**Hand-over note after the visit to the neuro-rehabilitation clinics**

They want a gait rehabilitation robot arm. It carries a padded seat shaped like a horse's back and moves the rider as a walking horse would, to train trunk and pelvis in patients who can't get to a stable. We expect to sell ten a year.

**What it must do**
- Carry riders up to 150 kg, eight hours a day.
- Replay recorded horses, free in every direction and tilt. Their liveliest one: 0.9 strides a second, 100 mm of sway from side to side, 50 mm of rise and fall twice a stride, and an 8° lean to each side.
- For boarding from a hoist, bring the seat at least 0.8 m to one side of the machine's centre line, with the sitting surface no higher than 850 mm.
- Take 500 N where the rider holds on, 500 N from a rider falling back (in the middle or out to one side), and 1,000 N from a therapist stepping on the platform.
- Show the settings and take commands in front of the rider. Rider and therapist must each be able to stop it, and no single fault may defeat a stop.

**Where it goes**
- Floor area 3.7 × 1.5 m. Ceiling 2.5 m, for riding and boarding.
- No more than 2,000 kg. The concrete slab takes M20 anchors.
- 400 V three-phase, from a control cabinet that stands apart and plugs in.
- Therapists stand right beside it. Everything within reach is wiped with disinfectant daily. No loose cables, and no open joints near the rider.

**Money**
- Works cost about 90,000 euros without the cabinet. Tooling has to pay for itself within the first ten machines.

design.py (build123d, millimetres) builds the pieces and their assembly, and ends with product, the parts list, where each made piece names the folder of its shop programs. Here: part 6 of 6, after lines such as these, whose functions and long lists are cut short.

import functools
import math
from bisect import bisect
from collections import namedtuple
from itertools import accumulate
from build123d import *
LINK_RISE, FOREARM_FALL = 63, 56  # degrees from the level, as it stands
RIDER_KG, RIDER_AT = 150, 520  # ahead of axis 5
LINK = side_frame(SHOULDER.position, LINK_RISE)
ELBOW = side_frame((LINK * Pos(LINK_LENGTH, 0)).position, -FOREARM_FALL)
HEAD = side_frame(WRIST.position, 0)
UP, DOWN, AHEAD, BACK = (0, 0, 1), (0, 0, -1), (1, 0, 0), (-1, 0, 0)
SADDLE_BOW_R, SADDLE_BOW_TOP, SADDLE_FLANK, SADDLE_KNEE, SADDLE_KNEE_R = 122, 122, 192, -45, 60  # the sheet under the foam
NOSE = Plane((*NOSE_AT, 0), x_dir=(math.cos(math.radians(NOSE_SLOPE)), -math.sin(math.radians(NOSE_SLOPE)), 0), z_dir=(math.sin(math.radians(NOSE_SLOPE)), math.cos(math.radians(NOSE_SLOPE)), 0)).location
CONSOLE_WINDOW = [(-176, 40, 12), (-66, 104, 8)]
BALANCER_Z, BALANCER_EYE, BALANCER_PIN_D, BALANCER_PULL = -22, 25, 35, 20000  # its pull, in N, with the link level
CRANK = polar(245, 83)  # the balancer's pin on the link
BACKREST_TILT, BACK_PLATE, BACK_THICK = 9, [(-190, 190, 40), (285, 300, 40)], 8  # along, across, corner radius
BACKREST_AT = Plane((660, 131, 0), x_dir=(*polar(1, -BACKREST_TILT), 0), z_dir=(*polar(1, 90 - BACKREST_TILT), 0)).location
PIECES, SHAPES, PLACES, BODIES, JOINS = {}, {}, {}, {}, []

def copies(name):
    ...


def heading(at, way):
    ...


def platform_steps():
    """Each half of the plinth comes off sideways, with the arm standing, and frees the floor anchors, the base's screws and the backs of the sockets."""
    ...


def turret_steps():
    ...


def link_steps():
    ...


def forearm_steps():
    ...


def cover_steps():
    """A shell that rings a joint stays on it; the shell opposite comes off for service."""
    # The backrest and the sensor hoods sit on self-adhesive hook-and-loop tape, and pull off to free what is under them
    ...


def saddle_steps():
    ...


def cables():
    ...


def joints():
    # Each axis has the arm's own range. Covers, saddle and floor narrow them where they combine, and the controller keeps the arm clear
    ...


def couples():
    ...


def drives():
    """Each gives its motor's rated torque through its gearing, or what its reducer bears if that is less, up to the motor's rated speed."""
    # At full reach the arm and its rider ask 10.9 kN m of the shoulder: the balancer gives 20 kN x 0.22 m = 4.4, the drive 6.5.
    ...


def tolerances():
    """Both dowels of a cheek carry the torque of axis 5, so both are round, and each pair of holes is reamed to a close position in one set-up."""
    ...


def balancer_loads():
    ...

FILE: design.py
def seat_pose(rise, fall, sway=0, lean=0, nod=0):
    """Joint values that keep the seat level and straight, but for a horse's sway, lean and nod."""
    return {"turret": sway, "shoulder": rise - LINK_RISE, "elbow": LINK_RISE + FOREARM_FALL - rise - fall, "roll": -sway, "bend": fall - FOREARM_FALL + nod, "flange": lean}


def show():
    stride = [seat_pose(LINK_RISE + up, FOREARM_FALL - 6, 1.5 * side, 5 * side, 1.5 * up) for side, up in ((1, 1), (0, -1), (-1, 1), (0, -1))]
    return [{"move": {**seat_pose(44, 46), "turret": 25}, "seconds": 1.2}, {"move": seat_pose(82, 40, -12, -8), "seconds": 1.5}, {"move": seat_pose(LINK_RISE, FOREARM_FALL - 6), "seconds": 0.9},
            *({"move": pose, "seconds": 0.3} for pose in 2 * stride)]


if __name__ == "__main__":
    order = platform_steps() + turret_steps() + link_steps() + forearm_steps() + cover_steps() + saddle_steps()
    assembly = Compound(children=[
        *copies("Turret cover right"),  # Turret cover right
        *copies("Socket bracket"),  # Socket bracket
        *copies("Earth lug"),  # Earth lug
        *copies("Earth screw"),  # Earth screw
        *copies("Power socket"),  # Power socket
        *copies("Power socket nut"),  # Power socket nut
        *copies("Data socket"),  # Data socket
        *copies("Data socket nut"),  # Data socket nut
        *copies("Plinth right"),  # Plinth right
        *copies("Guard sensor"),  # Guard sensor
        *copies("Guard sensor nut"),  # Guard sensor nut
        *copies("Short cover screw"),  # Short cover screw
        *copies("Deck screw"),  # Deck screw
        *copies("Plinth left"),  # Plinth left
        *copies("Floor plate"),  # Floor plate
        *copies("Mounting plate"),  # Mounting plate
        *copies("Base dowel"),  # Base dowel
        *copies("Base"),  # Base
        *copies("Base screw"),  # Base screw
        *copies("Plinth post"),  # Plinth post
        *copies("Post screw"),  # Post screw
        *copies("Turret reducer case"),  # Turret reducer case
        *copies("Turret reducer output"),  # Turret reducer output
        *copies("Turret reducer input gear"),  # Turret reducer input gear
        *copies("Turret reducer bearing"),  # Turret reducer bearing
        *copies("Turret reducer seal"),  # Turret reducer seal
        *copies("Turret reducer input seal"),  # Turret reducer input seal
        *copies("Turret case screw"),  # Turret case screw
        *copies("Deck board"),  # Deck board
        *copies("Deck board screw"),  # Deck board screw
        *copies("Mat"),  # Mat
        *copies("Mat border"),  # Mat border
        *copies("Plinth pad"),  # Plinth pad
        *copies("Pad border"),  # Pad border
        *copies("Turret dowel"),  # Turret dowel
        *copies("Turret"),  # Turret
        *copies("Turret output screw"),  # Turret output screw
        *copies("Turret motor O-ring"),  # Turret motor O-ring
        *copies("Turret motor stator"),  # Turret motor stator
        *copies("Turret motor rotor"),  # Turret motor rotor
        *copies("Turret motor brake"),  # Turret motor brake
        *copies("Turret motor encoder"),  # Turret motor encoder
        *copies("Turret input screw"),  # Turret input screw
        *copies("Turret motor screw"),  # Turret motor screw
        *copies("Shoulder reducer case"),  # Shoulder reducer case
        *copies("Shoulder reducer output"),  # Shoulder reducer output
        *copies("Shoulder reducer input gear"),  # Shoulder reducer input gear
        *copies("Shoulder reducer bearing"),  # Shoulder reducer bearing
        *copies("Shoulder reducer seal"),  # Shoulder reducer seal
        *copies("Shoulder reducer input seal"),  # Shoulder reducer input seal
        *copies("Shoulder case screw"),  # Shoulder case screw
        *copies("Shoulder motor O-ring"),  # Shoulder motor O-ring
        *copies("Shoulder motor stator"),  # Shoulder motor stator
        *copies("Shoulder motor rotor"),  # Shoulder motor rotor
        *copies("Shoulder motor brake"),  # Shoulder motor brake
        *copies("Shoulder motor encoder"),  # Shoulder motor encoder
        *copies("Shoulder input screw"),  # Shoulder input screw
        *copies("Shoulder motor screw"),  # Shoulder motor screw
        *copies("Junction box"),  # Junction box
        *copies("Box washer"),  # Box washer
        *copies("Box screw"),  # Box screw
        *copies("Measuring board"),  # Measuring board
        *copies("Board screw"),  # Board screw
        *copies("Box lid"),  # Box lid
        *copies("Distributor"),  # Distributor
        *copies("Turret distributor screw"),  # Turret distributor screw
        *copies("Distributor nut"),  # Distributor nut
        *copies("Short bracket"),  # Short bracket
        *copies("Cushion"),  # Cushion
        *copies("Bracket screw"),  # Bracket screw
        *copies("Long bracket"),  # Long bracket
        *copies("Anchor pin"),  # Anchor pin
        *copies("Turret side plate"),  # Turret side plate
        *copies("Side plate screw"),  # Side plate screw
        *copies("Balancer barrel"),  # Balancer barrel
        *copies("Balancer rod"),  # Balancer rod
        *copies("Link arm"),  # Link arm
        *copies("Crank pin"),  # Crank pin
        *copies("Crank screw"),  # Crank screw
        *copies("Harness clip"),  # Harness clip
        *copies("Link cover inner"),  # Link cover inner
        *copies("Cover screw"),  # Cover screw
        *copies("Link cover ring"),  # Link cover ring
        *copies("Pin washer"),  # Pin washer
        *copies("Shoulder dowel"),  # Shoulder dowel
        *copies("Shoulder output screw"),  # Shoulder output screw
        *copies("Pin screw"),  # Pin screw
        *copies("Elbow housing"),  # Elbow housing
        *copies("Elbow reducer case"),  # Elbow reducer case
        *copies("Elbow reducer output"),  # Elbow reducer output
        *copies("Elbow reducer input gear"),  # Elbow reducer input gear
        *copies("Elbow reducer bearing"),  # Elbow reducer bearing
        *copies("Elbow reducer seal"),  # Elbow reducer seal
        *copies("Elbow reducer input seal"),  # Elbow reducer input seal
        *copies("Elbow case screw"),  # Elbow case screw
        *copies("Elbow dowel"),  # Elbow dowel
        *copies("Elbow motor O-ring"),  # Elbow motor O-ring
        *copies("Elbow motor stator"),  # Elbow motor stator
        *copies("Elbow motor rotor"),  # Elbow motor rotor
        *copies("Elbow motor brake"),  # Elbow motor brake
        *copies("Elbow motor encoder"),  # Elbow motor encoder
        *copies("Elbow input screw"),  # Elbow input screw
        *copies("Elbow motor screw"),  # Elbow motor screw
        *copies("Tube dowel"),  # Tube dowel
        *copies("Tube diamond pin"),  # Tube diamond pin
        *copies("Bend reducer case"),  # Bend reducer case
        *copies("Bend reducer output"),  # Bend reducer output
        *copies("Bend reducer input gear"),  # Bend reducer input gear
        *copies("Bend reducer bearing"),  # Bend reducer bearing
        *copies("Bend reducer seal"),  # Bend reducer seal
        *copies("Bend reducer input seal"),  # Bend reducer input seal
        *copies("Bend dowel"),  # Bend dowel
        *copies("Driven cheek"),  # Driven cheek
        *copies("Bend case screw"),  # Bend case screw
        *copies("Bend shaft"),  # Bend shaft
        *copies("Lip seal 12"),  # Lip seal 12
        *copies("Bearing 6005 outer ring"),  # Bearing 6005 outer ring
        *copies("Bearing 6005 inner ring"),  # Bearing 6005 inner ring
        *copies("Pinion spacer"),  # Pinion spacer
        *copies("Neck sleeve"),  # Neck sleeve
        *copies("Lip seal 25"),  # Lip seal 25
        *copies("Roll reducer case"),  # Roll reducer case
        *copies("Roll reducer output"),  # Roll reducer output
        *copies("Roll reducer input gear"),  # Roll reducer input gear
        *copies("Roll reducer bearing"),  # Roll reducer bearing
        *copies("Roll reducer seal"),  # Roll reducer seal
        *copies("Roll reducer input seal"),  # Roll reducer input seal
        *copies("Roll dowel"),  # Roll dowel
        *copies("Wrist hood"),  # Wrist hood
        *copies("Roll slip ring stator"),  # Roll slip ring stator
        *copies("Roll slip ring rotor"),  # Roll slip ring rotor
        *copies("Slip ring screw"),  # Slip ring screw
        *copies("Ring driver"),  # Ring driver
        *copies("Small screw"),  # Small screw
        *copies("Circlip"),  # Circlip
        *copies("Wrist case"),  # Wrist case
        *copies("Bend output screw"),  # Bend output screw
        *copies("Bend wheel"),  # Bend wheel
        *copies("Bend input washer"),  # Bend input washer
        *copies("Bend input screw"),  # Bend input screw
        *copies("Bend pinion"),  # Bend pinion
        *copies("Roll output screw"),  # Roll output screw
        *copies("Bearing 6705"),  # Bearing 6705
        *copies("Roll shaft"),  # Roll shaft

        *copies("Forearm tube"),  # Forearm tube
        *copies("Washer 10"),  # Washer 10
        *copies("Roll case screw"),  # Roll case screw
        *copies("Flange pinion"),  # Flange pinion
        *copies("Flange shaft"),  # Flange shaft
        *copies("Bearing 6701"),  # Bearing 6701
        *copies("Cross pin 22"),  # Cross pin 22
        *copies("Shim 12"),  # Shim 12
        *copies("Pinion cartridge"),  # Pinion cartridge
        *copies("Cartridge O-ring"),  # Cartridge O-ring
        *copies("Cartridge screw"),  # Cartridge screw
        *copies("Bearing 6001 outer ring"),  # Bearing 6001 outer ring
        *copies("Bearing 6001 inner ring"),  # Bearing 6001 inner ring
        *copies("Sealing cap 28"),  # Sealing cap 28
        *copies("Washer 12"),  # Washer 12
        *copies("Tube screw"),  # Tube screw
        *copies("Bearing 6910 outer ring"),  # Bearing 6910 outer ring
        *copies("Bearing 6910 inner ring"),  # Bearing 6910 inner ring
        *copies("Roll pulley"),  # Roll pulley
        *copies("Bearing 6807 outer ring"),  # Bearing 6807 outer ring
        *copies("Bearing 6807 inner ring"),  # Bearing 6807 inner ring
        *copies("Bend pulley"),  # Bend pulley
        *copies("Flange pulley"),  # Flange pulley
        *copies("Pulley pin"),  # Pulley pin
        *copies("Motor plate"),  # Motor plate
        *copies("Cap stay"),  # Cap stay
        *copies("Stay screw"),  # Stay screw
        *copies("Motor belt"),  # Motor belt
        *copies("Motor post"),  # Motor post
        *copies("Washer 8"),  # Washer 8
        *copies("Motor plate screw"),  # Motor plate screw
        *copies("Motor pulley"),  # Motor pulley
        *copies("Wrist motor nut"),  # Wrist motor nut
        *copies("Wrist motor stator"),  # Wrist motor stator
        *copies("Wrist motor rotor"),  # Wrist motor rotor
        *copies("Wrist motor brake"),  # Wrist motor brake
        *copies("Wrist motor encoder"),  # Wrist motor encoder
        *copies("Set screw 12"),  # Set screw 12
        *copies("Wrist motor screw"),  # Wrist motor screw
        *copies("Wrist lid"),  # Wrist lid
        *copies("Lid O-ring"),  # Lid O-ring
        *copies("Lip seal 15"),  # Lip seal 15
        *copies("Lip seal 17"),  # Lip seal 17
        *copies("Shim 15"),  # Shim 15
        *copies("Grease plug"),  # Grease plug
        *copies("Bearing 6002 outer ring"),  # Bearing 6002 outer ring
        *copies("Bearing 6002 inner ring"),  # Bearing 6002 inner ring
        *copies("Idler shaft"),  # Idler shaft
        *copies("Flange wheel"),  # Flange wheel
        *copies("Cross pin 28"),  # Cross pin 28
        *copies("Flange reducer case"),  # Flange reducer case
        *copies("Flange reducer output"),  # Flange reducer output
        *copies("Flange reducer input gear"),  # Flange reducer input gear
        *copies("Flange reducer bearing"),  # Flange reducer bearing
        *copies("Flange reducer seal"),  # Flange reducer seal
        *copies("Flange reducer input seal"),  # Flange reducer input seal
        *copies("Input mitre"),  # Input mitre
        *copies("Flange input washer"),  # Flange input washer
        *copies("Flange input screw"),  # Flange input screw
        *copies("Head block"),  # Head block
        *copies("Cross mitre"),  # Cross mitre
        *copies("Cross shaft"),  # Cross shaft
        *copies("Flange case screw"),  # Flange case screw
        *copies("Sealing cap 85"),  # Sealing cap 85
        *copies("Cheek dowel"),  # Cheek dowel
        *copies("Wrist pulley"),  # Wrist pulley
        *copies("Cross pin 50"),  # Cross pin 50
        *copies("Cross pulley"),  # Cross pulley
        *copies("Tension roller"),  # Tension roller
        *copies("Lid screw"),  # Lid screw
        *copies("Cable guard"),  # Cable guard
        *copies("Cable clip"),  # Cable clip
        *copies("Clip nut"),  # Clip nut
        *copies("Cheek screw"),  # Cheek screw
        *copies("Idle cheek"),  # Idle cheek
        *copies("Bearing 6010 outer ring"),  # Bearing 6010 outer ring
        *copies("Bearing 6010 inner ring"),  # Bearing 6010 inner ring
        *copies("Wrist belt"),  # Wrist belt
        *copies("Roller screw"),  # Roller screw
        *copies("Wrist cover"),  # Wrist cover
        *copies("Hood screw"),  # Hood screw
        *copies("Forearm distributor screw"),  # Forearm distributor screw
        *copies("Forearm cover right"),  # Forearm cover right
        *copies("Seam lap"),  # Seam lap
        *copies("Forearm cover rear"),  # Forearm cover rear
        *copies("Cap lap right"),  # Cap lap right
        *copies("Top lap"),  # Top lap
        *copies("Lap screw"),  # Lap screw
        *copies("Elbow output screw"),  # Elbow output screw
        *copies("Forearm cover left"),  # Forearm cover left
        *copies("Cap lap left"),  # Cap lap left
        *copies("Side cap"),  # Side cap
        *copies("Side cap screw"),  # Side cap screw
        *copies("Link cover outer"),  # Link cover outer
        *copies("Rear cap"),  # Rear cap
        *copies("Backrest post"),  # Backrest post
        *copies("Backrest plate"),  # Backrest plate
        *copies("Backrest screw"),  # Backrest screw
        *copies("Backrest"),  # Backrest
        *copies("Sensor hood"),  # Sensor hood
        *copies("Saddle adapter"),  # Saddle adapter
        *copies("Spine"),  # Spine
        *copies("Rear rib"),  # Rear rib
        *copies("Front rib"),  # Front rib
        *copies("Neck"),  # Neck
        *copies("Nose plate"),  # Nose plate
        *copies("Nose plug"),  # Nose plug
        *copies("Nose plug nut"),  # Nose plug nut
        *copies("Grommet"),  # Grommet
        *copies("Safety edge"),  # Safety edge
        *copies("Seat shell"),  # Seat shell
        *copies("Edge rail"),  # Edge rail
        *copies("Rail screw"),  # Rail screw
        *copies("Flange slip ring stator"),  # Flange slip ring stator
        *copies("Flange slip ring rotor"),  # Flange slip ring rotor
        *copies("Flange dowel"),  # Flange dowel
        *copies("Tool flange"),  # Tool flange
        *copies("Flange output screw"),  # Flange output screw
        *copies("Rotor screw"),  # Rotor screw
        *copies("Collar ring"),  # Collar ring
        *copies("Tool dowel"),  # Tool dowel
        *copies("Saddle screw"),  # Saddle screw
        *copies("Seat screw"),  # Seat screw
        *copies("Saddle pad"),  # Saddle pad
        *copies("Display"),  # Display
        *copies("Console"),  # Console
        *copies("Display bezel"),  # Display bezel
        *copies("Button"),  # Button
        *copies("Button nut"),  # Button nut
        *copies("Stop button"),  # Stop button
        *copies("Stop button nut"),  # Stop button nut
        *copies("Stalk"),  # Stalk
        *copies("Console back"),  # Console back
        *copies("Console clamp"),  # Console clamp
        *copies("Console screw"),  # Console screw
        *copies("Console board"),  # Console board
        *copies("Handle screw"),  # Handle screw
        *copies("Stalk screw"),  # Stalk screw
        *copies("Belly"),  # Belly
        *copies("Turret cover left"),  # Turret cover left
    ])
    product = {
        "name": "hirob hippotherapy robot",
        "yearly": 10,
        "pieces": PIECES,
        "bodies": BODIES,
        "joins": JOINS,
        "joints": joints(),
        "loops": [{"between": ["balancer rod", "link"], "at": list((LINK * Pos(*CRANK, BALANCER_Z)).position), "axis": [0, 1, 0]}],
        "couples": couples(),
        "drives": drives(),
        "tolerances": tolerances(),
        "tools": [{"on": "Seat shell-1", "at": list((HEAD * Pos(RIDER_AT, SADDLE_BOW_TOP)).position), "payload_kg": RIDER_KG}],
        "carries": [{"on": ["Seat shell-1"], "newtons": 10 * RIDER_KG}],
        # The cabinet is left out. Rails at the sockets:
        #   400 V three-phase from six servo drives: a power socket and a cable each, turret distributor, motors 1 and 2; a cable each along the arm, elbow distributor, motors 3 to 6.
        #     Rated and peak: shoulder 15 and 38 A on 4 mm2; turret and elbow 11 and 28 A on 1.5 mm2; each wrist motor 5.5 and 14 A on 1 mm2.
        #   24 V 4 A from the safety unit's brake outputs: the same cables, to the six brakes.
        #   Encoders, with their motors' protectors: two pairs each, in screens of their own, through the distributors and the measuring board to the data socket.
        #     No processor lies between: one pair goes to the axis's drive, the other to the safety unit, which watches speed and range by itself.
        #   24 V 1.5 A and RS-485: data socket, guard sensors, measuring board (two fused supplies of 5 V 1 A, one for each channel of the encoders);
        #     on through the arm signal cable, the saddle cable and its two slip rings to the console board (fused; 5 V 1 A for display and buttons).
        #   Two stop channels, 24 V 20 mA: through both stop buttons and both safety edges, and from the guard sensors, to the safety unit, which shuts the brakes, and cuts each drive once its brake is seen to bear the load.
        #   Earth: from the power sockets to their bracket and the floor plate; in the motor cables to turret and forearm; by its own lead to the link arm. Only 24 V crosses the wrist.
        #   Fuses and isolating transformer stand in the cabinet. The motors' losses go into the castings and out through the covers' open joints; a protector in each trips its drive.
        "cables": cables(),
        "order": order,
        "show": show(),
        "stands": False,
        "mounted": ["Floor plate-1"],  # by eight M20 anchors that belong to the building, and are left out
        "spec": {"grams": 1700000, "volts": 400,
                 "loads": [{"on": "Console-1", "newtons": 500, "way": heading(HEAD * NOSE, DOWN), "at": list((HEAD * NOSE * Pos(CONSOLE_WINDOW[0][0] - 15, 0, 75)).position)},
                           *({"on": "Backrest plate-1", "newtons": 500, "way": heading(ELBOW * BACKREST_AT, DOWN), "at": list((ELBOW * BACKREST_AT * Pos(*spot, BACK_THICK)).position)} for spot in ((0, 0), (150, 230))),
                           {"on": "Deck board-1", "newtons": 1000, "way": [0, 0, -1]}, *balancer_loads()]},
    }
